Subject: Uncrewed survey boat, 20 a year

Hello,

We map harbours, lakes and sheltered coast, and want to stop sending crews out in small boats. Please design a battery-electric uncrewed survey catamaran that follows planned lines or is driven by radio. We need 20 boats a year.

The work: survey at 3.5 knots for 9 hours at an average draw of 2 kW, and transit at 7 knots. Our charging sets are for a 51.2 V supply. A sonar of up to 25 kg bolts on with six M10 on a 240 mm circle. It must be lowered and raised from shore, through at least 400 mm. The boat also carries 100 kg of equipment on deck, its own electronics included, and a 24-inch radar (four M8 on 141.5 by 233 mm) at least 1.1 m above the water.

Handling: it travels on a road trailer, so no wider than 2.55 m, and our shed takes 5.2 m of length. Ready to launch it may weigh 1,000 kg. It is launched from a single crane hook and should hang near level. With the sonar down it must draw no more than 0.75 m.

Conditions: salt water, outdoors all year, -10 to 55 °C, with hulls and electrical enclosures to IP66. One leak must not flood a whole hull. Someone on the quay must be able to stop the drives by hand, and they must also stop if the onboard computer no longer answers.

We understand that your shop machines, forms and welds metal and plastics, and that you buy castings, forgings, mouldings, composites, extrusions, coatings and electronics from outside.

Regards,
Head of survey operations

**Design reasoning**

**What the water and the crane do to it**

At 7 knots (3.6 m/s) the stagnation pressure is ½ × 1,025 × 3.6² = 6.6 kPa. That loads the bow plating and the lowered sonar. About 0.11 m² of pole and sonar stand in the stream, so with a drag coefficient of 1 the drag is 730 N. At survey speed it is a quarter of that. The other hard case is the crane, which holds the boat at one point while the hulls hang 890 mm out to each side.

**Hulls that take knocks and may grow**

Welded aluminium hulls would dent against quays, and laid-up glass fibre means 40 hulls a year by hand. I choose rotationally moulded polyethylene with a 10 mm wall. Each hull is up to 430 mm wide and made of two closed mouldings welded end to end, so the boat has four separate watertight rooms. Each room has its own pump and high-water switch. Foam fills the bow and stern ends.

Polyethylene grows about 0.157 mm per metre and kelvin more than aluminium. From the hull joint to the last frame foot is 1.80 m, so from 20 to 55 °C the difference is 1.80 × 0.157 × 35 = 10 mm. Bolting every foot solid would force that movement into the plastic and the bolts. Each hull is therefore fixed at its joint and slides 13 mm either way under the other three feet. Steel sleeves carry the bolts' preload past the plastic.

**A frame that hangs from one hook**

Four 60 × 80 × 4 mm box beams join the hulls. One equipped hull weighs about 210 kg, which is 1.8 kN m at the centre line. In a single bare beam that is 78 MPa, too much beside a weld in 6063. So a 4 mm rib stands on the beam at the hull joint and makes a section 328 mm deep up to a box spine along the centre line. The lifting web, 15 mm thick, passes through the spine between two saddles. At the full 1,000 kg, or 9.8 kN, tear-out above a shackle hole is 9,800 / (2 × 19 × 15) = 17 MPa, or 34 MPa at 2 g, against some 65 MPa for welded 6061.

A folded 3 mm tub between the hulls carries the equipment on two 40 × 20 mm rails. With 500 N at the middle of the longest bay, 1,254 mm, the bar alone sees 59 MPa. With 130 mm of floor it sees 35 MPa; welded 6063 bears about 65 MPa.

**Energy low, thrust outside**

Nine hours at 2 kW is 18 kWh. Three 5.12 kWh packs give 15.4 kWh and fall short; four give 20.5 kWh. Packs on the deck would be easier to reach, but 180 kg up there costs stability. They hang in wells, two to a hull, under gasketed lids.

An inboard motor needs a turning shaft through the hull, and a worn seal there floods a room. I put each motor in a sealed aluminium pod under the keel, where the water cools it and it drives the propeller directly. A gland closes the way up into the hull. Each motor gives 12.5 N m at 2,300 rpm, or 3 kW; the 220 mm propeller is expected to take 12 N m at 7 knots. At half efficiency that is 3,000 × 0.5 / 3.6 = 420 N a side. The pods are 1,780 mm apart, so unequal thrust steers the boat and no rudder is needed. A skeg reaches 63 mm below the blades.

**Lowering the sonar without shake**

A swinging pole sweeps a long arc and must find its angle again each time. A sliding one keeps the sonar's heading. Amidships it would cut the spine, so it stands between the bows, ahead of the propellers' wash.

The pole is an extruded 220 × 160 mm oval, which cannot turn in its guides. Drag at a lever of 0.68 m bends it by 500 N m, less than 5 MPa; its size comes from the lift inside it. Two guide plates hold eight acetal pads. The four that take the drag are shimmed solid, and rubber presses the other four on.

With a 25 kg sonar about 60 kg moves, or 590 N. Pad friction at survey speed adds some 800 N, part of it because the screw pulls 68 mm off the pole's axis. A Tr20 × 4 screw then needs 1,390 N × 9 mm × 0.23 = 2.9 N m, against 3 N m from the gear motor, which leaves almost nothing in hand: its 10:1 gear must become 15:1, for 4.5 N m. At the 200 rpm that remain the pole moves 13 mm/s, so the full 500 mm takes 38 s. The thread's 4° lead locks itself and needs no brake. At 7 knots friction nearly doubles the force, so the pole is to be moved only at survey speed.

**Covers under a radar arch**

The radar needs height, so an arch aft carries a platform 1,245 mm above the water. Hinged covers below it would strike it. Only the fore pair hinge, up to 71°; the aft pair slide off sideways on acetal hooks. A fore cover needs about 84 N m to start. Its 600 N gas spring on a 127 mm lever gives 76 N m, and the hand supplies the rest. The stern hood slides off aft to reach the pod lids.

**Making twenty a year**

Press tools do not pay at this number. The tub, ribs, covers and most of the arch are laser-cut 5052 sheet, folded or rolled where needed and welded, so their shapes are flats joined by single-curved bends. The covers' skins are 2 mm; their skirts, which carry latches and fenders, are 4 mm. Hulls justify moulds, since no sheet gives their shape. Pole, pod strut and fender are extruded to their own sections and sawn. Pod bodies are turned from bar, and the propeller shaft is ground where bearings run. Batteries, motors, radar, enclosures, computers, latches and the lead screw with its nut are bought.

**Wiring and stopping**

Three sealed boxes on the deck hold power, control and payload electronics, and two more hang under the arch. Battery and motor cables have touch-proof plugs. Cables lie in lanes on the tub's floor and climb inside the arch legs. The sonar lead rises inside the pole and hangs in a loop long enough for the stroke. Two stop buttons at the stern and a watchdog switch, which opens when the vehicle computer stops answering, are in series with the contactor coils, so any one of them cuts pods and lift. Pumps stay live.

**Putting it together**

The frame is welded first. Pods are sealed on the bench and drawn up to the keels, batteries go in, and the hulls are bolted on. Boxes, pumps, pole and arch follow, then cables, hood and covers. A pod comes off on four nuts, reached through its round deck hatch once lid, leads and collar are out.

**Check against the brief**

- Length: met, 4.6 of 5.2 m.
- Width: met, 2.33 of 2.55 m over the stern cleats.
- Mass: met on estimate, to be weighed. I planned on 750 kg, but the pieces and cables add up to about 870 kg, and some 935 kg with full equipment and the heaviest sonar, of 1,000 kg allowed. If over, the frame must be lightened.
- Crane: the web's hole is strong enough; the welded path from there to the hulls is to be load-tested. The centre of mass lies about 29 mm aft of the rear hole and 476 mm below it, so the bare boat hangs 3.5° stern down until the web is lengthened for a hole 29 mm further aft; to be tested.
- Draught: met on estimate, about 0.62 m, 0.65 m fully loaded, of 0.75 m; to be tested afloat. The sonar stays 13 mm above the skegs.
- Endurance: met when new, 10.2 h at 2 kW against 9 h. Under 88% capacity, by age or at -10 °C, larger packs are needed; to be tested.
- Survey and transit speeds, and whether 2 kW holds 3.5 knots: hull drag is to be worked out, then tested.
- Supply: met, 51.2 V.
- Sonar: mount met, six M10 on 240 mm; travel met, 500 mm against 400 mm; lifting 25 kg under way is to be tested with the new gear.
- Equipment: 100 kg met at rest; the rails' load in waves is to be worked out.
- Radar: met, 1.24 m above water, about 1.22 m fully loaded, against 1.1 m. Nearby antennas, and the pole when raised, shade narrow sectors.
- IP66, salt water and temperature range: to be tested. Packs need heaters to charge below 0 °C.
- One leak: met by the closed rooms. Trim with one room flooded is to be worked out.
- Stopping: met by the circuit; to be proved afloat, reach from the quay included.
- Twenty a year: not shown; the processes suit it, hours and cost are to be worked out.
- Planned lines and radio control: hardware fitted; software to be written and tested.

Weak spots still open: the raised sonar still dips 100 to 140 mm into the water, depending on load; the buyer must allow it, or the stroke grow. The tub clears calm water by only 140 mm, or 110 mm fully loaded, so waves will slap it, a load to be worked out. The pod's screw holes are wet and leave about 3 mm of metal over the motor's room, less at the drill's point, so they must be sealed. Only red and green side lights are fitted, so a white light must be added before night work.

design.py (build123d, millimetres) builds the pieces and their assembly, and ends with product, the parts list, where each made piece names the folder of its shop programs. Its other words: bodies: what moves as one, the first standing still; joins: how the copies of a body hold; joints: a tree, each at 0 in the pose drawn; stops: copies that meet at the end of a range; loops: pins that close a linkage; couples: gears, screws, belts and cables; springs: their two ends; cables: drawn only; order: each copy with the way it comes from, and how far; show: about six seconds of the product at work; carries: the load of its use; yearly: how many are made in a year; spec: the ratings, loads, sizes and flows of such a product; drives: what moves each axis; tools: tool points with their payload; balances: it walks, flies, swims or balances; unit: two parts of one bought reducer or screw. Part 1 of 6:

FILE: design.py
"""A battery-electric uncrewed survey catamaran with two fixed pods and a lifting sonar pole.

x runs aft from the bow, y to starboard, z up from the skegs. Hulls and plating are lofted in these boat coordinates.
"""

import math
from functools import cache

from build123d import *


SIDES = (-1, 1)  # port, starboard
UP, DOWN, AFT, AHEAD = (0, 0, 1), (0, 0, -1), (1, 0, 0), (-1, 0, 0)
CLEAR = {3: 3.4, 4: 4.5, 5: 5.5, 6: 6.6, 8: 9, 10: 11, 12: 13.5}  # clearance holes
CLINCH_HOLE = 8.7  # M6 self-clinching nut
GASKET, SQUEEZED = 3, 2  # closed-cell EPDM sponge, free and fitted
SHOULDER_SCREW = {5: (7, 5.1, 11, 2.7, 7), 6: (8, 6.1, 13, 3.1, 9)}  # DIN 923: diameter and length of the shoulder and of the head, length of the thread

# Hulls
HULL_Y = 890
DECK = 912
HULL_WALL = 10
SHOULDER = 26  # radius of the deck's edge
HULL_JOINT, JOINT_R = 2436, 16  # each hull is two mouldings, each watertight by itself; a weld fairs the groove between them
TRANSOM_X, TRANSOM_RAKE, TRANSOM_R = 4594, 10, 20
KEEL, POD_KEEL = 290, 350
HULL_LINES = [  # x, half breadth, keel, deck
    (0, 0, 520, 520), (10, 26, 480, 560), (40, 39, 435, 602), (110, 46, 378, 665), (175, 50, 348, 755), (230, 53, 330, 825),
    (300, 57, 315, 878), (380, 62, 305, 903), (520, 69, 295, DECK), (700, 78, KEEL, DECK), (975, 94, KEEL, DECK),
    (1304, 135, KEEL, DECK), (1700, 182, KEEL, DECK), (2200, 215, KEEL, DECK), (3340, 215, KEEL, DECK),
    (3710, 215, POD_KEEL, DECK), (4300, 212, POD_KEEL, DECK), (5200, 204, POD_KEEL, DECK)]
HULL_STATIONS = [(2.2 + 0.57 * k) ** 2 for k in (*range(0, 84, 2), *range(84, 120))]  # closest at the stem, and doubled aft, where the keel rises
BOW_FOAM_END, STERN_FOAM_START, FOAM_PRESS = 1150, 4380, 0.4  # the foam swells against the wall
BOW_CLEAT_X, CLEAT_PAD, PAD_CHAMFER = 720, (184, 96, 19), 6
CLEAT_LENGTH, CLEAT_HEIGHT, CLEAT_BOLTS, CLEAT_BASE = 170, 52, 56, (160, 44, 7)
CLEAT_HOLES = [(s * CLEAT_BOLTS / 2, 0) for s in SIDES]
CLEAT_BACKING, CLEAT_BACKING_T = [(-130, 46), (170, 60)], 8  # each end and its half width: it spans the flat under the deck
CLEAT_SLEEVE = (8.5, 16, CLEAT_PAD[2] + HULL_WALL)  # takes the bolt's preload off the plastic, and is faced to the wall as moulded

# Battery wells and round hatches
HATCH_X = (1990, 2860)
HATCH_OPENING, HATCH_FRAME, HATCH_MOUTH = (530, 250), (590, 310), (524, 238)
FRAME_T, LID_T = 10, 5
# A frame stands on its inserts' flanges, and floats under shoulder screws in slots that point at its middle: the deck moves 1.7 mm at its ends
FRAME_FLOAT, FRAME_SLOT, FRAME_SINK, INSERT_FLANGE = 2.5, 8.2, (14, 4), 14
FRAME_SCREWS = [(x, s * 141) for x in (-230, -85, 85, 230) for s in SIDES] + [(a * 280, b * 60) for a in SIDES for b in SIDES]
LID_SCREWS = [(x, s * 137) for x in (-276, -138, 0, 138, 276) for s in SIDES] + [(s * 279, 0) for s in SIDES]
PACK = (506, 224, 386)
PACK_SOCKETS = {"plus": (-200, -60), "minus": (-200, 60), "data": (-155, 42)}
LID_GLANDS = {"plus": (172, -60), "minus": (212, 60), "data": (134, 42)}  # at the far end, so that the lid lifts on the slack
TRAY_Z, TRAY_T, TRAY_SIZE, TRAY_LIP, PAD_T = 360, 3, (520, 232), 60, 5
CRADLE_TOP = DECK - HULL_WALL - 4 - TRAY_Z
PUMP_X, POD_X = (1560, 3290), 4010  # a pump on the lowest floor of each moulding
ROUND_HATCH, ROUND_LID, ROUND_SCREWS, SOCKET_FLANGE = 200, 250, 226, 8
PUMP_CLEAR = 15  # over the floor: the hull's depth strays by 8 mm, and shrinks by 3 mm in frost
PUMP_Z, PUMP_HEIGHT, PUMP_LEAD = KEEL + HULL_WALL + PUMP_CLEAR, 110, (-60, 0)
ALARM_LEAD, ALARM_CLIP, ALARM_FLOAT = (60, 0), (140, 160), (26, 90)  # a high water switch on each riser
RISER_D, RISER_WALL, RISER_R, RISER_TOP, RISER_REACH, RISER_END, RISER_HOLE = 25, 2, 100, 1030, 270, 745, 44
RISER_VENT = 4  # under the crown, it breaks a siphon
INSERT, INSERT_PILOT = (10, 14, 12), 9  # outside, length and depth of a closed M6 insert

# Body: a flat top, a slope each side, and upright skirts that follow the hulls
TOP, TOP_HALF, TOP_R = 1256, 920, 60
BEAM, KNEE = 1112, 1040
FLARE_X, FLARE = 1920, 7  # ahead of this the skirts turn in
SKIRT_LOW, SKIRT_T, SKIN_T = 896, 4, 2
COWL_X, COWL_KNEE, COWL_RAKE, COWL_T = 975, 1075, 0.4, 3
SEAMS, SEAM_GAP = (1304, 2400, 2582, 3646), 2
STERN = 4600
FITTING_Z = 997  # latches, handles and skirt screws
LATCH_IN, LATCH_SLOT, LATCH_SCREWS = 45, (58, 24), [(0, s * 28) for s in SIDES]
HANDLE_X, HANDLE_CUT, HANDLE_STUDS = (2002, 3114), (90, 42), 104
COWL_SCREWS, STRIP_SCREWS = (1024, 1277), (2452, 2530)
COWL_TOP_SCREWS = [(1286, y) for y in (490, 690)]
FENDER_H, FENDER_T, FENDER_GROOVE, FENDER_GAP = 54, 16, (12, 4), (3820, 4090)
FIN_OUTLINE = [(3648, SKIRT_LOW), (FENDER_GAP[0], SKIRT_LOW), *[(x, SKIRT_LOW + FENDER_H, 6) for x in FENDER_GAP], (FENDER_GAP[1], SKIRT_LOW), (STERN, SKIRT_LOW),
               (STERN, 1048, 20), (4365, 1248, 60), (3748, 1248, 110), (3748, KNEE + 6), (3648, KNEE + 6)]
FIN_SCREWS_Z = (965, 1012)
STERN_CLEAT, SCUPPER = (3962, 981), (3850, 1002)
CLEAT_BAR, CLEAT_THREAD, CLEAT_HOLE = (120, 40), 26, 12
HOOD_TOP_X, HOOD_END, HOOD_KNUCKLE_R, HOOD_NOTCH = 4290, 4544, 20, (3775, 4185, 1015)
FENDERS = {"Cowl fender": (COWL_X, 1301), "Flare fender": (1307, FLARE_X), "Fore fender": (FLARE_X, 2398), "Strip fender": (2402, 2580),
           "Aft fender": (2584, 3644), "Quarter fender": (3648, FENDER_GAP[0]), "Stern fender": (FENDER_GAP[1], STERN)}
INLET_Y, INLET_HOLE = 1020, 50.5
STOP_Y, STOP_Z, KEY_Y = 700, 1150, 820
PANEL_INSET, PANEL_LOW = 4, 936
PANEL_SCREWS = [(955, 985), (950, 1145), (195, 985), (195, 1145)]
HINGE_X, HINGE_SCREWS = (1410, 2205), [(x, 28) for x in (-24, 24)]
STAY_RIB_X, COVER_RIB_X, COVER_RIB_T, COVER_RIB_DEPTH = (1333, 1358), (1925, 2250, 3114), 3, 50
# An aft cover runs on two acetal hooks, which shims and slots set to the frame as welded
HOOK_T, HOOK_SHIM, HOOK_PLAY, HOOK_LEAD, HOOK_SET, HOOK_SCREWS = 12, 2, (1, 0.3), 2.5, 3, [(112, 1215), (138, 1215)]
TOE_T, TOE_REACH, TOE_LOW, TOE_LEAD = 12, 28, 918, 9  # two ramped toes on its skirt run under the hoops' legs, and hold its outer edge down
TORSION_TUBE, TORSION_Y = (80, 40, 2), 560  # carries a gas spring's lift along its fore cover
HINGE_Z, COVER_OPEN = TOP + 4, 71
STAY_FOOT, STAY_HEAD, STAY_LENGTH, STAY_STROKE = (140, 1146), (460, 1212), 485, 200
STAY_BOSS, STAY_EYE, STAY_SPIGOT = 5.6, 10.8, 14

# Bow frame
BOW_FOOT, BOW_HEAD, BOW_TOP, BOW_T = 893, 742, 1458, 3
BOW_SIDE = [(1047, TOP + 1.8), (986, BOW_TOP), (1278, BOW_TOP), (1278, 1428), (1178, 1406), (1297, TOP + 1.8)]
BOW_ANTENNA_X, STUB_Y, BOW_WHIP_Y = 1133, (-707, 0, 707), -366
COWL_GROMMET, CAMERA, CAMERA_TURN = (BOW_ANTENNA_X, -835), (1195, -802), -67  # it watches the pole
STEM_HOLE = 16.2  # N-type bulkhead

# Cross frame
BEAM_X = (SEAMS[0], HULL_JOINT, 3690, 4240)
BEAM_SECTION, BEAM_HALF = (60, 80, 4), 1010
FOOT, FOOT_T, FOOT_BOLT = 200, 6, 65
BACKING_BAR, KEEPER_Y, KEEPER_SINK = (40, 170, 12), 30, (12, 4)
# Each hull is fixed at its joint and slides under the other three feet: polyethylene outgrows the frame by 10 mm at the last
FOOT_SLIDE, FOOT_SLOT, FOOT_HOLE, SLIDE_WASHER = 12, 20, 19, (19, 37, 2)
FOOT_SLEEVE = (13, 18, HULL_WALL + FOOT_T + SLIDE_WASHER[2])  # takes the bolt's preload off the plastic, and is faced to the wall as moulded
SLEEVE_PLAY = 0.5
BEAM_LOW = DECK + FOOT_T
BEAM_TOP = BEAM_LOW + BEAM_SECTION[1]
RIB_T, HOOP_T, HOOP_LOW = 4, 4, 935
SEAL_GAP, SEAL_FREE, SEAL_W = 4, 6, 9  # a hollow D, which shuts with 40 N a metre
HOOP_INSET = SKIN_T + SEAL_GAP
FRONT_HOOP, MID_HOOP, AFT_HOOP, STERN_HOOP = (1250, 1326), (2378, 2604), (3624, 3720), (4174, 4270)
STRIP_SCREW_Y, HOOD_SCREW_Y, TRANSOM_SCREW = 150, 500, (400, 945)
SPINE, SPINE_SECTION, CAP_HALF = (FRONT_HOOP[0], BEAM_X[2], STERN_HOOP[1]), (160, 40, 5), 60  # two lengths, butt-welded on a rib
COVER_EDGE = CAP_HALF + 3
TUB_HALF, TUB_LOW, TUB_T, TUB_WING = 668, 760, 3, 725
TUB_FLOOR = TUB_LOW + TUB_T
RAMP_TOP, RAMP_FOOT = (983, 917), 1226
WELL_HALF, WELL_T, WELL_BACK, WELL_BACK_T = 155, 5, 1090, 10
RAIL, RAIL_Y, RAIL_SECTION, RAIL_THREAD = (1290, 4254), 250, (40, 20), 12
BRIDGE_X, BRIDGE_Y, BRIDGE_SECTION, BRIDGE_FOOT = (1890, 2540, 3170, 3720), (338, 596), (22, 22, 2), 28
# Lifting point, for a 2 t bow shackle: its aft hole hangs the bare boat, its middle one the boat with a payload forward
LUG_X, LUG_SPAN, LUG_T, LUG_CHEEK = 2502, 140, 8, (100, 52, 88)  # a cheek's width at foot and head, and its height
LUG_WEB_T, LUG_WEB_H, LUG_HOLES, LUG_HOLE_Z, LUG_HOLE_D = 15, 82, (2499, 2555), 1310, 18
LUG_TENON = (20, 74)  # the web's ends pass the cheeks, and are welded from outside
SADDLE_HALF, SADDLE_LOW, SADDLE_T, MID_RIB_HOLE = 200, 1090, 8, 130  # the web passes the spine, and is welded between two saddles

# Arch
ARCH_TOP, ARCH_HALF, ARCH_LEAN, ARCH_T = 1865, 958, 11, 3
LEG_THICK, LEG_INNER_T = 56, 5
LEG_NOSE = [(3757, 1180), (3258, 1769), (3258, ARCH_TOP - ARCH_T)]
LEG_TAIL = [(3898, ARCH_TOP - ARCH_T), (3858, 1797), (3650, 1797), (4195, 1312), (4195, 1180)]
LOWER_WINDOW = [(3769, 1306), (3634, 1465), (3895, 1465), (4075, 1306)]
UPPER_WINDOW = [(3590, 1534), (3398, 1757), (3555, 1757), (3830, 1534)]
WINDOW_CHAMFERS, WINDOW_R = (30, 45), 4  # at the blunt and at the sharp corners
RIVET_D, RIVET_HOLE, RIVET_PITCH, RIVET_EDGE = 4.8, 4.9, 90, 15  # rows along the edges of each inner plate
LANDING_T, LANDING_W, LANDING_Z, LANDING_TIES = 2, 25, (1190, 1785), (1400, 1650)  # the frame that the rivets grip
TONGUE = (3790, 4170, 950)  # the inner plate runs on down to its seat
ARCH_BOLTS = [(x, z) for x in (3830, 4130) for z in (978, 1060)]
SEAT_T, SEAT_Z, PRESS_NUT_HOLE = 10, (950, 1087), 16
SEAT_RIB, TONGUE_NOTCH = (50, 12, 25), (140, 1022)  # depth, thickness and depth at the ends; width and top round the cleat bar
TRUNK_IN, TRUNK_OUT, TRUNK_D = (3890, 1125), (3350, 1800), 50  # cable ways of the legs
LIGHT, LIGHT_SCREWS, LIGHT_PILOT = (3461, 1795), 64, 3.3
LIGHT_PILOTS = [(LIGHT[0] + s * LIGHT_SCREWS / 2, LIGHT[1]) for s in SIDES]
LEG_WHIP = (3650, -1044, 1528)
BOW_WHIP, LONG_WHIP = (30, 20, 330), (110, 22, 850)  # height and diameter of the base, length
ARCH_RAIL = 40
RADOME, RADOME_D = (3553, 526), 610
RADOME_BOLTS = (141.5, 233)  # M8 pattern of a 24 inch radome
RADAR_GROMMET = (3640, 150)
COMPASS, COMPASS_SIZE = (3412, -410), (185, 225, 112)
COMPASS_SCREWS, COMPASS_LEAD = [(-50, -70), (-50, 70), (65, 0)], (70, -50)
WEATHER, ARCH_ANTENNA, PUCK, PUCK_SIZE = (3330, -847), (3823, 842), (3480, -776), (48, 16)
ARCH_BOX, LID_VENTS = (3582, 390), [(155, s * 205) for s in SIDES]
LOOKOUT_Y, LOOKOUT_Z = 560, 1815  # flush cameras in the platform's flanges: two look ahead, one on each side of the pole, and one astern

# Sealed boxes and what they hold
BOX, BOX_WALL, BOX_LID, BOX_BOSS, BOX_PLATE_T = (400, 600, 190), 4, 20, 12, 4
BOX_BOLTS, BOX_POSTS = (300, 2 * RAIL_Y), (372, 572)
BOX_X = {"payload": 1650, "control": 2130, "power": 2830}
METAL_BOXES, COLD_PLATE_T = ("payload", "power"), 6  # their plates lie on the floor in heat paste, and the whole case sheds the heat
BUFFER_H, BUFFER_STUD, BOX_SEAL_T, POST_THREAD = 20, 16, 1, 18
ENTRY_Z, ENTRY_PITCH, ENTRY_WINDOW = 125, 26, (340, 30)
ENTRIES = {"power": (12, 12), "control": (10, 9), "payload": (5, 3), "arch port": (1, 7), "arch starboard": (4, 4)}  # cables at each end
STUD_H = 10
UNITS = {  # size, columns of terminals, half the distance of their two rows, box, and the place of each copy
    "Fuse block": ((84, 60, 40), (-28, 0, 28), 15, "power", [(-132, s * 195) for s in SIDES]),
    "Minus bus bar": ((110, 60, 25), (-40, 0, 40), 15, "power", [(-32, s * 195) for s in SIDES]),
    "Contactor": ((76, 60, 55), (-25, 0, 25), 15, "power", [(65, s * 195) for s in SIDES]),
    "Feeder fuse": ((60, 44, 30), (0,), 14, "power", [(-100, s * 112) for s in SIDES]),
    "Isolator switch": ((70, 110, 45), (-24, 0, 24), 40, "power", [(-120, 0)]),
    "Charge contactor": ((110, 60, 55), (-39, -13, 13, 39), 15, "power", [(-8, -102)]),
    "Pump converter": ((100, 44, 35), (-30, 30), 12, "power", [(-8, -18)]),
    "Pump fuse block": ((100, 36, 30), (-36, 12, 36), 10, "power", [(-8, 52)]),
    "Computer fuse block": ((100, 36, 30), (-30, 0, 30), 10, "power", [(-8, 117)]),
    "Converter 24 V": ((110, 80, 45), (-40, 30), 25, "power", [(115, -62)]),
    "Converter 12 V": ((110, 80, 40), (-40, 30), 25, "power", [(115, 62)]),
    "Vehicle computer": ((280, 150, 55), range(-112, 113, 32), 55, "control", [(0, 120)]),
    "Lift driver": ((70, 100, 30), (-15, 15), 30, "control", [(125, -130)]),
    "Radio router": ((260, 160, 45), range(-80, 81, 40), 55, "payload", [(0, -120)]),
    "Survey computer": ((260, 160, 55), (-40, 0, 40), 55, "payload", [(0, 120)]),
    "Navigation hub": ((260, 160, 45), range(-108, 109, 36), 55, "arch port", [(0, 120)]),
    "Radar interface": ((260, 160, 55), range(-60, 61, 40), 55, "arch starboard", [(0, 120)])}
BOARD, BOARD_T, BOARD_AT, STANDOFF, PLUG_H = (160, 100), 1.6, (-60, -130), 10, 9
BOARD_HOLES = [(x, s * 45) for x in (-75, 0, 75) for s in SIDES]
BOARD_PLUGS = {"supply": (-56, 40), "lift supply": (-30, 40), "computer": (56, 40), "stop loop": (-60, -40), "coils": (-38, -40), "arch": (14, -40),
               "upper switch": (38, -40), "lower switch": (60, -40)}
CONTROLLER_X, CONTROLLER = 3330, (220, 140, 60)
CONTROLLER_STUDS = {"plus": (-92, 0), "minus": (-62, 0), "bus in": (-32, 40), "bus out": (-32, -40), "motor": (85, 0)}
PLUGS = {"Data plug": (12, 1, 16, 40), "Power plug": (22, 1.5, 28, 45), "Motor plug": (40, 1.5, 48, 70)}  # thread, pitch, diameter, length

# Pods, along their shafts from the joint of shell and tail
POD_D, POD_FLAT, POD_SPIGOT, POD_SPIGOT_D = 124, 57, 36, 112
POD_LAND, POD_LAND_D = 15, 115  # the screws cross a wider land, which the O-rings pass without touching
POD_BARREL, POD_END, POD_END_D, POD_NOSE = 115, 150, 64, 115
POD_GROOVES, GROOVE_W, GROOVE_D = (-30.5, -23.5), 4, 107.2  # 3 mm O-rings
POD_SCREW_Z, POD_SCREW_ANGLES, POD_ROOM_D = -9, (45, 135, 225, 305), 88  # one screw off pitch clocks the shell
POD_SCREW_THREAD, POD_SCREW_RUN_ON = 9, 1.5  # depth, and pitches drilled beyond it: these holes are wet, and their floor shuts the motor's room
STATOR_D, STATOR_BORE, STACK = 110, 73.2, 70
THRUST_Z, TAIL_BEARING_Z = 40, 112  # 6205 and 6004 bearings
POD_SEALS = {"Inner seal": (130, 32), "Shaft seal": (142.5, 35)}  # shoulder and outside; the room between them is packed with grease
RETAINER_T, RETAINER_PCD, ANODE_PCD = 5, 68, 50
PROP_D, PROP_PITCH, PROP_Z, PROP_HUB, DRIVE_PIN_Z = 220, 150, 168, 72, 172  # takes 12 N m at 2300 rpm and 7 knots
ROTOR_Z = -POD_SPIGOT - STACK
STRUT_THREAD, SHAFT_THREAD = 21, 20
KEY = (8, 7, 40)  # DIN 6885
# A pod is bolted up metal on metal and sealed on the bench. Its flange's boss passes the keel, and four studs with spring washers draw the flange
# against the keel's moulded outer face, whatever the wall's thickness
STRUT, POD_FLANGE, POD_BOSS, BOSS_PLAY = (115, 48, 100), (204, 124, 20), (106, 36, 20), 1
POD_BACKING, POD_STUDS, POD_STUD_SEAT, POD_STUD_THREAD, POD_WASHERS = (190, 128, 8), (128, 64), 11, 13, (8.4, 18, 4.8)
POD_GLAND, POD_GLAND_THREAD, POD_LEADS, LEAD_SPREAD, BOLT_SEAL = 25, 12, (6.5, 6.5, 6.5, 4), 3.7, (10.7, 16, 1.5)
POD_TRUNK, TRUNK_TOP, TRUNK_DRAIN = (115, 3), DECK - 24, 8  # a tube that carries the pod's side load up to the deck
LEAD_COIL, LEAD_COIL_Z = (84, 165, 2), 440  # diameter, pitch and turns: the motor's leads lie coiled in the tube, so that its lid lifts on the slack
COLLAR_REBATE, COLLAR_DEPTH, COLLAR_PLAY = (206, 4), 60, 1  # the tube slides 24 mm either way in a collar
STRUT_CABLE, STRUT_CABLE_D, STRUT_BOLTS = -35, 18, (-9, 15, 39)
STRUT_SEAL, KEEL_SEAL = (12, 2, 2.5, 1.55), (52, 4, 5, 3)  # radius and cord of an O-ring, width and depth of its oval groove
STRUT_TRACK, KEEL_TRACK = (STRUT_CABLE, STRUT_BOLTS[-1]), (-40, 40)  # the centres of an oval's ends
POD_Z = POD_KEEL - POD_FLANGE[2] - STRUT[2] - POD_FLAT
SKEG_T, SKEG_TONGUE, SKEG_FLOOR, SKEG_PINS = 10, (50, 108), -42, [(-51, 60), (-51, 98)]
THRUST_WASHER_T = 3
TRACK_D, TRACK_CHROME = 19.96, 0.04  # the seals' track as finished, under the tail bearing's bore, and the chrome that is left on it

# Sonar pole: an oval mast section of four arcs
POLE_X, POLE_LOW, POLE_TOP, POLE_WALL = 857, 185, 1803, 4
OVAL_END_R, OVAL_SIDE_R, OVAL_END, OVAL_SIDE = 65, 140, 45, 60
TRACK_W, TRACK_X = 40, -113
POLE_WEB, POLE_AFT_WALL, POLE_SLOT, POLE_THREAD = 15, 6, 24, 24
POLE_PORTS = [(x, s * y) for x, y in ((-60, 56), (12, 69)) for s in SIDES]
POLE_CAP_T, POLE_FOOT_T, FOOT_COUNTERBORE = 8, 20, (15, 9)
POLE_FOOT_D, SONAR_PCD, SONAR_DOWEL, DOWEL_SEAT, SONAR_H = 270, 240, 110, 15, 150
INSULATOR_T, SONAR_BUSH = 2, (10.2, 13, 22, 2)  # bore, outside, flange and its thickness; no metal joins sonar and pole
FOOT_ANODES, FOOT_ANODE, ANODE_THREAD = [(-s * 56, s * 97) for s in SIDES], (40, 20), 12  # their seats are left bare
STROKE = 500
GUIDE_Z, GUIDE_T, GUIDE_NOSE, GUIDE_BOLT_Y = (963, 1193), 20, -155, 70
# Four pads in each guide plate bear on the pole's round ends. The two that take the drag are shimmed solid; rubber blocks press the other two on
# with 190 N each, and follow the extrusion by 0.6 mm either way
GUIDE_CLEAR, PAD_ANGLE, GUIDE_PAD, GUIDE_SHIM = 7, 40, (17, 30, 16.5), (2, 24)
PAD_SPRING, PAD_SPRING_FITTED, PAD_SPRING_HOLE = (6, 29.8, 16.8), 4.8, 10
PAD_POCKET, PAD_FLANGE, PAD_SCREW = 17, (37, 5), 28  # depth; reach and thickness of the flange, and the screw's place
FRONT_BAR_X, AFT_BAR_X, BAR, BAR_SCREW_Y = -130, 150, (25, 60), 16
LOCK_Z = 1086
SWITCH_Y, SWITCH_Z, MAGNET, BAR_CABLE_Z = 20, 1040, (10, 3), 1120
WELL_Z, WELL_HOLE = 1072, 70  # cable way of the well
ARM_Z, ARM_BLOCK, ARM = 1768, (30, 60, 44), (160, 60, 8)
LIFT_X, LIFT_PITCH, LIFT_RODS = 68, 4, [(0, s * 40) for s in SIDES]  # Tr20 x 4
LIFT_RETAINER_T, LIFT_BEARING_SEAT, MOTOR_SEAT, CARRIER_BORE = 4, (35, 10.9), 32.1, 34
BUSH_THREAD, GUIDE_THREAD, BAR_THREAD, NUT_THREAD, LIFT_ROD_THREAD = 14, 24, 20, 12, 20  # depths
LIFT_ROD, LIFT_ROD_D, LIFT_BLOCK_H, MOTOR_PCD, NUT_PCD, CARRIER_T = 240, 14, 70, 44, 43, 30
MOTOR_Z = POLE_TOP - LIFT_ROD
LIFT_BEARING_Z = MOTOR_Z - LIFT_BLOCK_H
NUT_BODY, NUT_FLANGE, NUT_D, NUT_BOSS, NUT_BOSS_D, COLLAR_H = 34, 10, 54, 26, 53, 14
SONAR_LEAD, WEB_HOLE_Z = (-40, 0), 1778  # the lead climbs the front chamber, and passes the web above the motor
GUARD, GUARD_LOW = (40, 2), POLE_LOW + STROKE + 5  # a fixed tube round the screw
GRIP, GRIP_Z, GRIP_LUG_T = (-22, 42), 1033, 5  # where the guard holds the leads
CONDUIT, CONDUIT_Z, LOOP_Z = (20, 1.5), (790, 1715), 706  # both leads come down the conduit, and hang in a loop ahead of the guard


# ---------------------------------------------------------------- lines of the body

SLOPE = (TOP - KNEE) / (BEAM - TOP_HALF)
TURN_IN = math.tan(math.radians(FLARE))
LEAN = math.radians(ARCH_LEAN)


def breadth(x, inset=0):
    """Half breadth of the skirts."""
    return BEAM - inset if x >= FLARE_X else BEAM - (FLARE_X - x) * TURN_IN - inset * math.hypot(1, TURN_IN)


def slope_z(y, inset=0):
    return TOP - (y - TOP_HALF) * SLOPE - inset * math.hypot(1, SLOPE)


def slope_y(z, inset=0):
    return TOP_HALF + (TOP - z - inset * math.hypot(1, SLOPE)) / SLOPE


def front_x(z, inset=0):
    """The body's front: upright, then raked."""
    return COWL_X + max(inset, (z - COWL_KNEE) * COWL_RAKE + inset * math.hypot(1, COWL_RAKE))


def front_knee(inset):
    return COWL_KNEE - inset * (math.hypot(1, COWL_RAKE) - 1) / COWL_RAKE


def hood_x(z):
    return HOOD_TOP_X + (HOOD_END - HOOD_TOP_X) * (TOP - z) / (TOP - KNEE)


def ramp_z(x):
    return RAMP_TOP[1] + (TUB_FLOOR - RAMP_TOP[1]) * (x - RAMP_TOP[0]) / (RAMP_FOOT - RAMP_TOP[0])


def middle(span):
    return sum(span) / 2


def facing(at, normal, across=None):
    """A place whose z is the normal."""
    return Plane(at, x_dir=across, z_dir=normal).location


def on_skirt(x, z, side, inset=0):
    turn = TURN_IN * (x < FLARE_X)
    return facing((x, side * breadth(x), z), (-turn, side, 0), (1, side * turn, 0)) * Pos(Z=-inset)


def on_slope(x, y, side):
    return facing((x, side * y, slope_z(y)), (0, side * SLOPE, 1), AFT)


def on_front(y, z, inset):
    return facing((front_x(z, inset), y, z), (-1, 0, COWL_RAKE * (z > COWL_KNEE)))


def leg_uv(points):
    """Points (x, z) of a leg's outer face, in the leg's own plane."""
    return [(x, (z - ARCH_TOP) / math.cos(LEAN), *more) for x, z, *more in points]


def leg_layer(side, depth, thickness):
    """The place of a flat piece that lies this deep under a leg's outer face."""
    face = facing((0, side * ARCH_HALF, ARCH_TOP), (0, -math.cos(LEAN), -side * math.sin(LEAN)), AFT)
    return face * Pos(Z=depth if side > 0 else -depth - thickness)


def leg_inside(z):
    """y of a leg's inner face."""
    return ARCH_HALF + (ARCH_TOP - z) * math.tan(LEAN) - LEG_THICK / math.cos(LEAN)


def on_leg(x, z, side, depth=0):
    at = (x, side * (ARCH_HALF + (ARCH_TOP - z) * math.tan(LEAN)), z)
    return facing(at, (0, side * math.cos(LEAN), math.sin(LEAN)), AFT) * Pos(Z=-depth)


def ring(diameter, count, start=0):
    return [(diameter / 2 * math.cos(a), diameter / 2 * math.sin(a)) for a in (math.radians(start + 360 * k / count) for k in range(count))]


def corners(length, width):
    return [(a * length / 2, b * width / 2) for a in SIDES for b in SIDES]


def spots(points, z=0):
    return [Pos(x, y, z) for x, y in points]


FLIP = Rot(180, 0, 0)
STANDING = (Align.CENTER, Align.CENTER, Align.MIN)
HANGING = (Align.CENTER, Align.CENTER, Align.MAX)


# ---------------------------------------------------------------- features

def outline(points):
    """A sketch through corners (x, y) or (x, y, radius)."""
    with BuildSketch() as sketch:
        Polygon(*[p[:2] for p in points], align=None)
        for x, y, *radius in points:
            if radius:
                fillet(sketch.vertices().sort_by_distance((x, y, 0))[0], radius[0])
    face = sketch.face()
    return face if face.normal_at().Z > 0 else -face


def symmetric(half):
    return outline(half + [(x, -y, r) for x, y, r in half[::-1]])


def drill(places, diameter, depth=30, above=0):
    """Holes that go down each place's z."""
    with Locations(*[place * Pos(Z=above) for place in places]):
        Cylinder(diameter / 2, depth + above, align=HANGING, mode=Mode.SUBTRACT)


def tap(places, thread, depth, run_on=3):
    """Blind threads, with the tap drill running on so many pitches."""
    drill(places, thread, depth)
    drill(places, thread - COARSE[thread], depth + run_on * COARSE[thread])


def countersink(places, thread):
    with Locations(*places):
        Cone(thread / 2, 1.12 * thread, 0.62 * thread, align=HANGING, mode=Mode.SUBTRACT)


def turned(points, mode=Mode.ADD):
    """Revolves corners (radius, z) about z."""
    revolve(Plane.XZ * outline(points), Axis.Z, mode=mode)


def hexagon(across, low, high):
    with BuildSketch() as sketch:
        RegularPolygon(across / 2, 6, major_radius=False)
    extrude(Pos(Z=low) * sketch.sketch, high - low)


def fold(thickness, inward, base, *flanges):
    """Sheet metal. base and each flange (inside radius, corners) are flats of one face, drawn to sharp corners; the metal lies
    on the side that inward points to, and a flange is bent from the earlier flat with which it shares an edge."""
    flats = [[Vector(p) for p in points] for points in (base, *(f[1] for f in flanges))]
    edges = [list(zip(f, f[1:] + f[:1])) for f in flats]
    winding = [sum((a.cross(b) for a, b in sides), Vector()).normalized() for sides in edges]
    normals = [winding[0] * math.copysign(1, winding[0].dot(Vector(inward)))]
    setbacks, bends = {}, []

    def shared(one, other):
        way = (one[1] - one[0]).normalized()
        reach = sorted((p - one[0]).dot(way) for p in other)
        return all((p - one[0]).cross(way).length < 1e-3 for p in other) and reach[1] > 1 and reach[0] < (one[1] - one[0]).length - 1

    def into(k, i):
        return winding[k].cross(edges[k][i][1] - edges[k][i][0]).normalized()

    for k, (radius, _) in enumerate(flanges, 1):
        j, i, n = next((j, i, n) for j in range(k) for i, a in enumerate(edges[j]) for n, b in enumerate(edges[k]) if shared(a, b))
        back, on = into(j, i), into(k, n)
        angle, hinge = (-back).get_angle(on), on.cross(back).normalized()
        convex = normals[j].dot(on) > 0
        face_radius = radius + thickness * convex
        setbacks[j, i] = setbacks[k, n] = face_radius * math.tan(math.radians(angle / 2))
        normals.append(normals[j].rotate(Axis((0, 0, 0), hinge), angle))
        bends.append((j, i, k, n, hinge, angle, normals[j] * (face_radius if convex else -face_radius)))

    def corner(k, i):
        """Where the edges before and after corner i meet, once set back for their bends."""
        before = (i - 1) % len(flats[k])
        u, v, a, b = into(k, before), into(k, i), setbacks.get((k, before), 0), setbacks.get((k, i), 0)
        return flats[k][i] + (u * (a - b * u.dot(v)) + v * (b - a * u.dot(v))) / (1 - u.dot(v) ** 2)

    trimmed = [[corner(k, i) for i in range(len(f))] for k, f in enumerate(flats)]
    solids = [Solid.extrude(Face(Wire.make_polygon(f)), normal * thickness) for f, normal in zip(trimmed, normals)]
    for j, i, k, n, hinge, angle, to_centre in bends:
        ends = [sorted(trimmed[f][(e + m) % len(flats[f])].dot(hinge) for m in (0, 1)) for f, e in ((j, i), (k, n))]
        a, b = (trimmed[j][i] + hinge * (s - trimmed[j][i].dot(hinge)) for s in (max(e[0] for e in ends), min(e[1] for e in ends)))
        section = Face(Wire.make_polygon([a, b, b + normals[j] * thickness, a + normals[j] * thickness]))
        solids.append(Solid.revolve(section, angle, Axis(a + to_centre, hinge)))
    add(solids[0].fuse(*solids[1:], tol=1e-4))


def band(points, width, thickness, radius, inward):
    """A strip that stands on a line of corners in the xy plane."""
    flats = [[(*a, 0), (*b, 0), (*b, width), (*a, width)] for a, b in zip(points, points[1:])]
    fold(thickness, inward, flats[0], *[(radius, flat) for flat in flats[1:]])


def plate(sketch, thickness, *holes):
    """A flat piece; holes are (diameter, centres)."""
    with BuildPart() as part:
        extrude(sketch, thickness)
        for diameter, centres in holes:
            drill(spots(centres, thickness), diameter, thickness)
    return part.part


def rounded(length, width, radius):
    return outline([(a * length / 2, b * width / 2, radius) for a, b in ((-1, -1), (1, -1), (1, 1), (-1, 1))])


def disc(diameter):
    return Face(Wire.make_circle(diameter / 2))


def stadium(length, width):
    with BuildSketch() as sketch:
        SlotOverall(length, width)
    return sketch.face()


def grown(face, distance):
    """With sharp corners."""
    return Face(face.outer_wire().offset_2d(distance, kind=Kind.INTERSECTION))


def sleeve(bore, outside, length):
    return plate(disc(outside), length, (bore, [(0, 0)]))


def box_tube(width, height, wall, length):
    """Along z, from 0."""
    with BuildPart() as tube:
        with BuildSketch():
            RectangleRounded(width, height, 1)
            Rectangle(width - 2 * wall, height - 2 * wall, mode=Mode.SUBTRACT)
        extrude(amount=length)
    return tube.part


# ---------------------------------------------------------------- standard parts

COARSE = {3: 0.5, 4: 0.7, 5: 0.8, 6: 1, 8: 1.25, 10: 1.5, 12: 1.75}
SPANNER = {4: 7, 5: 8, 8: 13, 10: 16, 12: 18}
CAP_HEAD = {3: 5.5, 4: 7, 5: 8.5, 6: 10, 8: 13, 10: 16}
BUTTON_HEAD = {5: 9.5, 6: 10.5, 8: 14}


@cache
def make_screw(size):
    """By its name, such as "ISO4762 M6x16"."""
    standard, sizes = size.split(" M")
    d, length = map(int, sizes.split("x"))
    height = {"ISO4762": d, "ISO7380": 0.55 * d, "ISO10642": 0, "ISO4017": 0.63 * d}[standard]
    with BuildPart() as screw:
        Cylinder(d / 2, length, align=HANGING)
        if standard == "ISO4762":
            Cylinder(CAP_HEAD[d] / 2, height, align=STANDING)
        elif standard == "ISO7380":
            r = BUTTON_HEAD[d] / 2
            turned([(0, 0), (r, 0), (r, 0.2 * height), (0.8 * r, 0.68 * height), (0.5 * r, height), (0, height)])
        elif standard == "ISO10642":
            Cone(d / 2, 1.12 * d, 0.62 * d, align=HANGING)
        else:
            hexagon(SPANNER[d], 0, height)
        if standard != "ISO4017":
            with BuildSketch(Plane.XY.offset(height)):
                RegularPolygon(0.32 * d, 6, major_radius=False)
            extrude(amount=-0.4 * d, mode=Mode.SUBTRACT)
    return screw.part


def make_tapping_screw(d, length):
    with BuildPart() as screw:
        turned([(0, -length), (0.1 * d, -length), (d / 2, 0.8 * d - length), (d / 2, 0), (0.95 * d, 0), (0.95 * d, 0.48 * d), (0.62 * d, 0.8 * d), (0, 0.8 * d)])
        with Locations((0, 0, 0.8 * d)):  # cross recess
            for turn in (0, 90):
                Box(0.8 * d, 0.16 * d, 0.6 * d, rotation=(0, 0, turn), mode=Mode.SUBTRACT)
    return screw.part


def make_shoulder_screw(d):
    """Its shoulder stands on z = 0."""
    shoulder, grip, head, height, length = SHOULDER_SCREW[d]
    with BuildPart() as screw:
        turned([(0, -length), (d / 2, -length), (d / 2, 0), (shoulder / 2, 0), (shoulder / 2, grip), (head / 2, grip), (head / 2, grip + height, 0.6), (0, grip + height)])
        with BuildSketch(Plane.XY.offset(grip + height)):
            RegularPolygon(0.32 * d, 6, major_radius=False)
        extrude(amount=-0.5 * d, mode=Mode.SUBTRACT)
    return screw.part


def make_blind_rivet(d, grip):
    """As set, its head on z = 0."""
    with BuildPart() as rivet:
        turned([(0, 1), (0.3 * d, 1), (0.3 * d, 2), (0.7 * d, 1.6), (1.05 * d, 0.7), (1.05 * d, 0), (d / 2, 0), (d / 2, -grip), (0.73 * d, -grip - 0.4 * d),
                (d / 2, -grip - 1.3 * d), (0, -grip - 1.3 * d)])
    return rivet.part


def make_nut(d, across, height):
    with BuildPart() as nut:
        hexagon(across, 0, height)
        Hole(d / 2)
    return nut.part


def make_lock_nut(d):
    with BuildPart() as nut:
        hexagon(SPANNER[d], 0, 0.9 * d)
        Cylinder(0.47 * SPANNER[d], 1.2 * d, align=STANDING)
        Hole(d / 2)
    return nut.part


def make_press_nut(d, shank, shank_length, body, height):
    """Clinch nuts and rivet nuts: the body stands on the sheet, the shank lies in its hole."""
    with BuildPart() as nut:
        Cylinder(body / 2, height, align=STANDING)
        Cylinder(shank / 2, shank_length, align=HANGING)
        Hole(d / 2)
    return nut.part


def make_dowel(d, length):
    with BuildPart() as dowel:
        Cylinder(d / 2, length, align=STANDING)
        chamfer(dowel.edges().filter_by(GeomType.CIRCLE), 0.1 * d)
    return dowel.part


def make_bearing_ring(bore, outside, width, inner):
    between = bore + 0.32 * (outside - bore)
    return sleeve(bore, between, width) if inner else sleeve(between + 0.2, outside, width)


def make_o_ring(bore, cord):
    with BuildPart() as o_ring:
        Torus((bore + cord) / 2, cord / 2)
    return o_ring.part


def make_shaft_seal(outside):
    r = outside / 2
    with BuildPart() as seal:
        turned([(11.5, 0), (r, 0), (r, 7), (r - 2, 7), (r - 2, 2), (12.2, 2), (12.4, 6.5), (11.6, 6.5), (10, 5), (11.4, 2), (10, 0.6)])
    return seal.part


def make_gland(thread, *cables):
    """For one cable, or with an insert for four."""
    with BuildPart() as gland:
        hexagon(1.2 * thread, 0, 6)
        turned([(0, -8), (thread / 2, -8), (thread / 2, 9), (0.58 * thread, 9), (0.58 * thread, 26, 0.2 * thread), (0, 26)])
        for cable, centre in zip(cables, corners(2 * LEAD_SPREAD, 2 * LEAD_SPREAD) if cables[1:] else [(0, 0)]):
            drill(spots([centre], 26), cable + 0.2, 34)
    return gland.part


def plug_kind(terminal):
    return "Motor plug" if terminal == "motor" else "Power plug" if terminal in ("plus", "minus") else "Data plug"


def sockets(terminals, z):
    """Keyed sockets with a coupling thread; their contacts lie sunk inside"""
    for terminal, centre in terminals.items():
        with Locations((*centre, z)):
            Cylinder(PLUGS[plug_kind(terminal)][0] / 2, STUD_H, align=STANDING)


def make_plug(kind):
    """Its coupling ring stands on z = 0."""
    coupling, _, outside, length = PLUGS[kind]
    with BuildPart() as plug:
        turned([(0, 0), (outside / 2, 0), (outside / 2, 18), (0.42 * outside, 18), (0.42 * outside, length - 8), (0.3 * outside, length), (0, length)])
        drill([FLIP], coupling, STUD_H + 3)
    return plug.part


def make_grommet(hole, sheet):
    """The sheet's upper face is z = 0."""
    r, lip = hole / 2, min(0.59 * hole, hole / 2 + 3)
    with BuildPart() as grommet:
        turned([(r - 4, 3), (r + 3, 3), (r + 3, 0), (r, 0), (r, -sheet), (lip, -sheet), (lip, -sheet - 3), (r - 4, -sheet - 3)])
    return grommet.part


def make_cleat():
    half, top = CLEAT_LENGTH / 2, CLEAT_HEIGHT
    with BuildPart() as cleat:
        extrude(stadium(*CLEAT_BASE[:2]), CLEAT_BASE[2])
        fillet(cleat.edges().group_by(Axis.Z)[-1], 5)
        with Locations(*CLEAT_HOLES):
            Cone(14, 11, top - 8, align=STANDING)
        horn = [(-half, top - 15, 3), (-half + 35, top - 16, 40), (half - 35, top - 16, 40), (half, top - 15, 3), (half - 2, top - 7, 3), (half - 42, top, 60),
                (42 - half, top, 60), (2 - half, top - 7, 3)]
        extrude(Plane.XZ * outline(horn), 12, both=True)
        bolts = spots(CLEAT_HOLES, top)
        drill(bolts, CLEAR[8], top)
        countersink(bolts, 8)
    return cleat.part


# ---------------------------------------------------------------- hulls

def hull_section(x):
    """Points and normals of half a section: a flat keel, an elliptic bilge, an upright side and a round shoulder.
    The lines are faired through HULL_LINES by curves that never overshoot; the root of x keeps the nose round."""
    knots = [math.sqrt(row[0]) for row in HULL_LINES]
    rates = [[(v - u) / (q - p) for u, v in zip(a[1:], b[1:])] for a, b, p, q in zip(HULL_LINES, HULL_LINES[1:], knots, knots[1:])]
    slopes = [rates[0], *([2 * p * q / (p + q) if p * q > 0 else 0 for p, q in zip(a, b)] for a, b in zip(rates, rates[1:])), rates[-1]]
    k = max(i for i, knot in enumerate(knots[:-1]) if knot <= math.sqrt(x))
    h = knots[k + 1] - knots[k]
    t = (math.sqrt(x) - knots[k]) / h
    half, keel, deck = ((1 + 2 * t) * (1 - t) ** 2 * a + t * (1 - t) ** 2 * h * p + t * t * (3 - 2 * t) * b + t * t * (t - 1) * h * q
                        for a, b, p, q in zip(HULL_LINES[k][1:], HULL_LINES[k + 1][1:], slopes[k], slopes[k + 1]))
    r, flat = SHOULDER * math.tanh(0.9 * half / SHOULDER), half * (0.2 + half / 2000)
    wide, high, tall = half - flat, 1.35 * (half - flat), r * (1 + 0.55 * math.exp(-(x / 400) ** 2))  # the shoulder is taller down the stem
    turns = [(math.sin(math.radians(a)), math.cos(math.radians(a))) for a in range(0, 91, 15)]
    bilge = [(Vector(x, flat + wide * s, keel + high * (1 - c)), Vector(0, high * s, -wide * c).normalized()) for s, c in turns]
    return bilge + [(Vector(x, half - r * (1 - c), deck - tall * (1 - s)), Vector(0, tall * c, r * s).normalized()) for s, c in turns]


def hull_points(x):
    """Half a section, with the normals of the skin itself."""
    return [(p, (n - Vector((q - p).dot(n) / 0.01, 0, 0)).normalized()) for (p, n), (q, _) in zip(hull_section(x), hull_section(x + 0.01))]


def hull_end(x, normal, radius, inset):
    """The sections that roll round the edge of a flat end."""
    end, centres = Plane((x, 0, DECK), z_dir=normal), []
    for p, n in hull_points(x - 60 * normal[0]):
        centre, run = p - n * radius, Vector(AFT) - n * n.X
        centres.append((centre + run * ((end.origin - centre).dot(end.z_dir) - radius) / run.dot(end.z_dir), n))
    turns = [(math.cos(math.radians(a)), math.sin(math.radians(a))) for a in range(0, 91, 15)]
    return [[centre + (n * c + end.z_dir * s).normalized() * (radius - inset) for centre, n in centres] for c, s in turns]


def hull_wire(right):
    left = [Vector(p.X, -p.Y, p.Z) for p in right]
    curves = [right[:7], right[7:], left[:6:-1], left[6::-1]]
    return Wire([edge for a, b in zip(curves, curves[1:] + curves[:1]) for edge in (Edge.make_spline(a, parameters=list(range(7))), Edge.make_line(a[-1], b[0]))])


@cache
def hull_module(fore, inset=0):
    """The fore or the aft moulding as a solid, or the room that lies inset inside it."""
    span = (0, HULL_JOINT - 100) if fore else (HULL_JOINT + 100, TRANSOM_X - 200)
    sections = [[p - n * inset for p, n in hull_points(x)] for x in HULL_STATIONS if span[0] < x < span[1]]
    joint = hull_end(HULL_JOINT, AFT if fore else AHEAD, JOINT_R, inset)
    if fore:
        runs = [[[Vector(HULL_STATIONS[0] + inset, p.Y, p.Z) for p in sections[0]], *sections[1:], joint[0]], joint]
    else:
        transom = hull_end(TRANSOM_X, (1, 0, -math.tan(math.radians(TRANSOM_RAKE))), TRANSOM_R, inset)
        runs = [joint[::-1], [joint[0], *sections, transom[0]], transom]
    skin = [face for run in runs for face in Shell.make_loft([hull_wire(section) for section in run]).faces()]
    return Solid(Shell([*skin, Face(hull_wire(runs[0][0])), Face(hull_wire(runs[-1][-1]))]))


def round_hatch_x(fore):
    return PUMP_X[:1] if fore else (PUMP_X[1], POD_X)


BAR_X = [x + s * FOOT_BOLT for x in BEAM_X for s in SIDES]


def keeper_holes(fore):
    """Two sunk screws keep each backing bar under the deck."""
    return [Pos(x, s * KEEPER_Y, DECK) for x in BAR_X if (x < HULL_JOINT) == fore for s in SIDES]


def hull_holes(fore):
    """Plain holes through the wall from outside: (diameter, places)."""
    feet = [Pos(x, s * FOOT_BOLT, DECK) for x in BAR_X if (x < HULL_JOINT) == fore for s in SIDES]
    inserts = [Pos(HATCH_X[not fore] + u, v, DECK) for u, v in FRAME_SCREWS] + [Pos(x + u, v, DECK) for x in round_hatch_x(fore) for u, v in ring(ROUND_SCREWS, 6)]
    cleat = CLEAT_SLEEVE[1] + SLEEVE_PLAY, [Pos(BOW_CLEAT_X + u, v, DECK) for u, v in CLEAT_HOLES]
    keel = CLEAR[8], [Pos(POD_X + u, v, POD_KEEL) * FLIP for u, v in corners(*POD_STUDS)]
    return [(FOOT_SLEEVE[1] + SLEEVE_PLAY, feet), (CLEAR[6], keeper_holes(fore)), (INSERT_PILOT, inserts), cleat if fore else keel]


def boss_hole():
    return stadium(POD_BOSS[0] + 2 * BOSS_PLAY, POD_BOSS[1] + 2 * BOSS_PLAY)


def hull_openings(fore):
    """Hatches that are routed in the deck."""
    return [Pos(HATCH_X[not fore], 0) * rounded(*HATCH_OPENING, 10)] + [Pos(x, 0) * disc(ROUND_HATCH) for x in round_hatch_x(fore)]


def hull(fore):
    with BuildPart() as moulding:
        add(hull_module(fore))
        add(hull_module(fore, HULL_WALL), mode=Mode.SUBTRACT)
        extrude([Pos(Z=DECK) * opening for opening in hull_openings(fore)], HULL_WALL + 2, both=True, mode=Mode.SUBTRACT)
        for diameter, places in hull_holes(fore):
            drill(places, diameter, HULL_WALL + 2, above=2)
        drill(keeper_holes(fore), *KEEPER_SINK, above=2)
        if not fore:
            drill([Pos(POD_X, 0, DECK)], *COLLAR_REBATE, above=2)
            extrude(Pos(POD_X, 0, POD_KEEL) * boss_hole(), HULL_WALL + 2, both=True, mode=Mode.SUBTRACT)
    return moulding.part


def make_fore_hull():
    return hull(True)


def make_aft_hull():
    return hull(False)


def make_foam(fore):
    """Buoyancy foam, poured into a hull's end, where it swells and grips the wall all round."""
    with BuildPart() as foam:
        add(hull_module(fore, HULL_WALL - FOAM_PRESS))
        with Locations((BOW_FOAM_END if fore else STERN_FOAM_START, 0, DECK)):
            Box(STERN, BEAM, TOP, align=(Align.MAX if fore else Align.MIN, Align.CENTER, Align.MAX), mode=Mode.INTERSECT)
        if fore:  # it sets round the cleat's backing
            extrude(Pos(BOW_CLEAT_X, 0, DECK) * cleat_backing_outline(), -HULL_WALL - CLEAT_BACKING_T, mode=Mode.SUBTRACT)
            drill([Pos(BOW_CLEAT_X + u, v, DECK) for u, v in CLEAT_HOLES], 8, HULL_WALL + CLEAT_BACKING_T + 1)
    return foam.part


def make_backing_bar():
    length, width, thickness = BACKING_BAR
    return plate(rounded(length, width, 8), thickness, (12, [(0, s * FOOT_BOLT) for s in SIDES]), (6, [(0, s * KEEPER_Y) for s in SIDES]))


def make_lid_insert():
    """Cuts its own thread in the deck, and is closed below."""
    outside, length, depth = INSERT
    with BuildPart() as insert:
        Cylinder(outside / 2, length, align=HANGING)
        drill([Location()], 6, depth)
    return insert.part


def make_frame_insert():
    """Its flange stands on the deck, and stops the gasket's squeeze."""
    outside, length, depth = INSERT
    with BuildPart() as insert:
        Cylinder(outside / 2, length, align=HANGING)
        Cylinder(INSERT_FLANGE / 2, SQUEEZED, align=STANDING)
        drill([Pos(Z=SQUEEZED)], 6, depth)
    return insert.part


def cleat_backing_outline():
    return symmetric([(x, half, 20) for x, half in CLEAT_BACKING])

def make_cleat_backing():
    return plate(cleat_backing_outline(), CLEAT_BACKING_T, (8, CLEAT_HOLES))


CLEAT_BAR_DEPTH = BEAM - SKIRT_T - leg_inside(STERN_CLEAT[1])


def make_cleat_bar():
    """Welded on the arch's seat, it takes a stern cleat's bolts through the cheek; its outer face is z = 0."""
    (length, height), lean = CLEAT_BAR, math.tan(LEAN)
    with BuildPart() as bar:
        extrude(Plane.YZ * outline([(-height / 2, 0), *[(s * height / 2, -CLEAT_BAR_DEPTH - s * height / 2 * lean) for s in SIDES], (height / 2, 0)]), length / 2, both=True)
        tap(spots(CLEAT_HOLES), 8, CLEAT_THREAD)
    return bar.part


def cleat_pad_outline():
    return rounded(*CLEAT_PAD[:2], 44)


def make_cleat_pad():
    with BuildPart() as pad:
        extrude(cleat_pad_outline(), CLEAT_PAD[2])
        chamfer(pad.edges().group_by(Axis.Z)[-1], PAD_CHAMFER)
        drill(spots(CLEAT_HOLES, CLEAT_PAD[2]), CLEAT_SLEEVE[1] + SLEEVE_PLAY)
    return pad.part


# ---------------------------------------------------------------- battery wells, hatches and pumps

def frame_slots(width):
    return [Pos(x, y) * Rot(Z=math.degrees(math.atan2(y, x))) * stadium(width + 2 * FRAME_FLOAT, width) for x, y in FRAME_SCREWS]


def frame_blank():
    return plate(rounded(*HATCH_FRAME, 30) - rounded(*HATCH_MOUTH, 6), FRAME_T)


def make_hatch_frame():
    with BuildPart() as frame:
        add(frame_blank())
        drill(spots(LID_SCREWS, FRAME_T), 6)
        extrude(frame_slots(FRAME_SLOT), FRAME_T, mode=Mode.SUBTRACT)
        extrude([Pos(Z=FRAME_T) * slot for slot in frame_slots(FRAME_SINK[0])], -FRAME_SINK[1], mode=Mode.SUBTRACT)
    return frame.part


def make_hatch_gasket():
    return plate(rounded(*HATCH_FRAME, 30) - rounded(*HATCH_OPENING, 10), GASKET, (INSERT_FLANGE + 1, FRAME_SCREWS), (7, LID_SCREWS))


def make_hatch_lid():
    return plate(rounded(*HATCH_FRAME, 30), LID_T, (CLEAR[6], LID_SCREWS), (20, list(LID_GLANDS.values())))


def make_battery_hanger():
    """Stands on its lower edge's middle, drawn flat; its tab is welded into the frame."""
    half, height = TRAY_SIZE[0] / 2, DECK + SQUEEZED + FRAME_T / 2 - TRAY_Z
    side = [(half, 0, 2), (half, CRADLE_TOP, 2), (220, CRADLE_TOP, 5), (220, height, 3)]
    with BuildPart() as hanger:
        extrude(outline(side + [(-x, z, r) for x, z, r in side[::-1]]), TRAY_T)
        extrude(Pos(0, CRADLE_TOP / 2) * rounded(400, CRADLE_TOP - 120, 40), TRAY_T, mode=Mode.SUBTRACT)
    return hanger.part


def make_battery_end():
    """Braces the hangers against rolling, drawn flat; the strap passes between its legs."""
    half = TRAY_SIZE[1] / 2
    side = [(half, CRADLE_TOP, 2), (half, TRAY_LIP, 2), (60, TRAY_LIP, 2), (60, CRADLE_TOP - 110, 40)]
    return plate(outline(side + [(-y, z, r) for y, z, r in side[::-1]]), TRAY_T)


def make_battery_tray():
    x, y = TRAY_SIZE[0] / 2, TRAY_SIZE[1] / 2
    with BuildPart() as tray:
        fold(TRAY_T, UP, [(-x, -y, 0), (x, -y, 0), (x, y, 0), (-x, y, 0)],
             *[(4, [(s * x, -y, 0), (s * x, y, 0), (s * x, y, TRAY_LIP), (s * x, -y, TRAY_LIP)]) for s in SIDES])
    return tray.part


def make_battery_pad():
    return plate(rounded(PACK[0] - 10, PACK[1] - 10, 10), PAD_T)


def make_battery():
    with BuildPart() as pack:
        extrude(rounded(*PACK[:2], 16), PACK[2])
        chamfer(pack.edges().group_by(Axis.Z)[-1], 3)
        sockets(PACK_SOCKETS, PACK[2])
        with Locations(*spots([(-40, s * 75) for s in SIDES], PACK[2])):  # lifting handles
            Box(170, 22, 30, align=STANDING)
            Box(140, 22, 20, align=STANDING, mode=Mode.SUBTRACT)
    return pack.part


def make_battery_strap():
    """Webbing round tray and pack, with its cam buckle."""
    x, top = TRAY_SIZE[0] / 2, TRAY_T + PAD_T + PACK[2]
    loop = lambda out: outline([(-x - out, -out), (x + out, -out), (x + out, TRAY_LIP), (PACK[0] / 2 + out, top + out), (-PACK[0] / 2 - out, top + out), (-x - out, TRAY_LIP)])
    with BuildPart() as strap:
        extrude(Plane.XZ * (loop(1.5) - loop(0)), 20, both=True)
        with Locations((-150, 0, top + 1)):
            Box(55, 48, 12, align=STANDING)
    return strap.part


def round_lid(thickness, *holes):
    return plate(disc(ROUND_LID), thickness, (CLEAR[6], ring(ROUND_SCREWS, 6)), *holes)


def make_round_gasket():
    return round_lid(GASKET, (ROUND_HATCH, [(0, 0)]))


def make_pod_lid():
    return round_lid(LID_T, (25, [(0, 0)]))


def make_motor_socket():
    """Takes the motor's leads from below, on crimped contacts that come out again."""
    with BuildPart() as socket:
        turned([(0, -25), (11, -25), (11, -10), (12.5, -10), (12.5, 0), (0, 0)])
        hexagon(50, 0, SOCKET_FLANGE)
        sockets({"motor": (0, 0)}, SOCKET_FLANGE)
    return socket.part


def make_pump_lid():
    return round_lid(LID_T, (RISER_D + 0.1, [(0, 0)]), (16, [PUMP_LEAD, ALARM_LEAD]))


RISER_RISE, RISER_FALL = RISER_TOP - PUMP_Z - PUMP_HEIGHT, RISER_TOP - RISER_END


def make_pump_riser():
    """Carries the pump, arches inboard, and discharges through the tub's floor between the hulls."""
    with BuildPart() as riser:
        with BuildLine(Plane.XZ):
            FilletPolyline((0, 0), (0, RISER_RISE), (RISER_REACH, RISER_RISE), (RISER_REACH, RISER_RISE - RISER_FALL), radius=RISER_R)
        with BuildSketch():
            Circle(RISER_D / 2)
            Circle(RISER_D / 2 - RISER_WALL, mode=Mode.SUBTRACT)
        sweep()
        drill([Pos(RISER_REACH / 2, 0, RISER_RISE)], RISER_VENT, RISER_D)
    return riser.part


def make_high_water_switch():
    """A guarded float on a clip that grips the riser, drawn from the pump's foot."""
    (low, high), (diameter, height) = ALARM_CLIP, ALARM_FLOAT
    with BuildPart() as switch:
        with Locations((0, 0, low)):
            Cylinder(RISER_D / 2 + 4, high - low, align=STANDING)
            Box(ALARM_LEAD[0], 12, high - low, align=(Align.MIN, Align.CENTER, Align.MIN))
        with Locations((*ALARM_LEAD, high)):
            Cylinder(diameter / 2, height, align=HANGING)
        drill([Pos(Z=high)], RISER_D, high - low)
    return switch.part


def make_bilge_pump():
    with BuildPart() as pump:
        turned([(0, 0), (42, 0), (42, 28), (36, 32), (36, PUMP_HEIGHT - 8, 8), (17, PUMP_HEIGHT - 8), (17, PUMP_HEIGHT + 25), (0, PUMP_HEIGHT + 25)])
        with Locations((*PUMP_LEAD, 0)):  # level switch
            Box(44, 40, 70, align=STANDING)
        with Locations((0, 0, 12)), PolarLocations(42, 7, -90, 210):  # strainer
            Box(10, 5, 16, mode=Mode.SUBTRACT)
        drill([Pos(Z=PUMP_HEIGHT + 25)], RISER_D, 25)
    return pump.part


# ---------------------------------------------------------------- pods

SPIGOT_R, LAND_R, STATOR_R, SHAFT_END = POD_SPIGOT_D / 2 - 0.03, POD_LAND_D / 2 - 0.05, STATOR_D / 2 + 0.025, PROP_Z + PROP_HUB
SHELL_SCREWS = [facing((x, y, POD_SCREW_Z), (x, y, 0)) for angle in POD_SCREW_ANGLES for x, y in ring(POD_D - 0.6, 1, angle)]
SHELL_INSIDE = [(POD_LAND_D / 2 + 0.5, 0), (POD_LAND_D / 2, -1.5), (POD_LAND_D / 2, -POD_LAND - 0.5), (POD_SPIGOT_D / 2, -POD_LAND - 4.6), (POD_SPIGOT_D / 2, -POD_SPIGOT - 1),
                (STATOR_R, -POD_SPIGOT - 3), (STATOR_R, ROTOR_Z), (STATOR_R - 3, ROTOR_Z), (STATOR_R - 3, ROTOR_Z - 22)]
TAIL_OUTSIDE = [(SPIGOT_R - 0.6, -POD_SPIGOT), (SPIGOT_R, 1.5 - POD_SPIGOT), (SPIGOT_R, -POD_LAND - 3.5), (LAND_R, 0.5 - POD_LAND), (LAND_R, 0), (POD_D / 2, 0),
                (POD_D / 2, POD_BARREL), (POD_END_D / 2, POD_END)]
TAIL_INSIDE = [(POD_ROOM_D / 2, -POD_SPIGOT), (POD_ROOM_D / 2, THRUST_Z + 0.1), (26.5, THRUST_Z + 0.1), (26, THRUST_Z + 0.6), (26, THRUST_Z + 15), (23, THRUST_Z + 15),
               (23, TAIL_BEARING_Z - 5), (21, TAIL_BEARING_Z - 2), (21, TAIL_BEARING_Z + 15)]
(INNER_SEAL_Z, INNER_SEAL_D), (OUTER_SEAL_Z, OUTER_SEAL_D) = POD_SEALS.values()
TAIL_SEALS = [(OUTER_SEAL_D / 2 + 0.5, POD_END), (OUTER_SEAL_D / 2, POD_END - 1), (OUTER_SEAL_D / 2, OUTER_SEAL_Z), (INNER_SEAL_D / 2 + 0.4, OUTER_SEAL_Z),
              (INNER_SEAL_D / 2, OUTER_SEAL_Z - 1), (INNER_SEAL_D / 2, INNER_SEAL_Z), (14, INNER_SEAL_Z), (14, TAIL_BEARING_Z + 15)]
SHELL_THREADS = [place * Pos(Z=LAND_R - POD_D / 2 + 0.3) for place in SHELL_SCREWS]
TAIL_THREADS = [([place * FLIP for place in spots(ring(RETAINER_PCD, 4, 45), THRUST_Z + 0.1)], 11), (spots(ring(ANODE_PCD, 2, 90), POD_END), 10)]
TRACK_R = TRACK_D / 2 - TRACK_CHROME
BEARING_FIT, SLIDE_FIT, PROP_SEAT = 0.005, -0.01, PROP_Z - THRUST_WASHER_T  # on the radius: k5 under the bearings, g6 on the way to them
SHAFT_FRONT = [(11.7, ROTOR_Z + 0.5), (12.5 + SLIDE_FIT, ROTOR_Z + 1.5), (12.5 + SLIDE_FIT, THRUST_Z - 1), (12.5 + BEARING_FIT, THRUST_Z), (12.5 + BEARING_FIT, THRUST_Z + 15),
               (15, THRUST_Z + 15)]
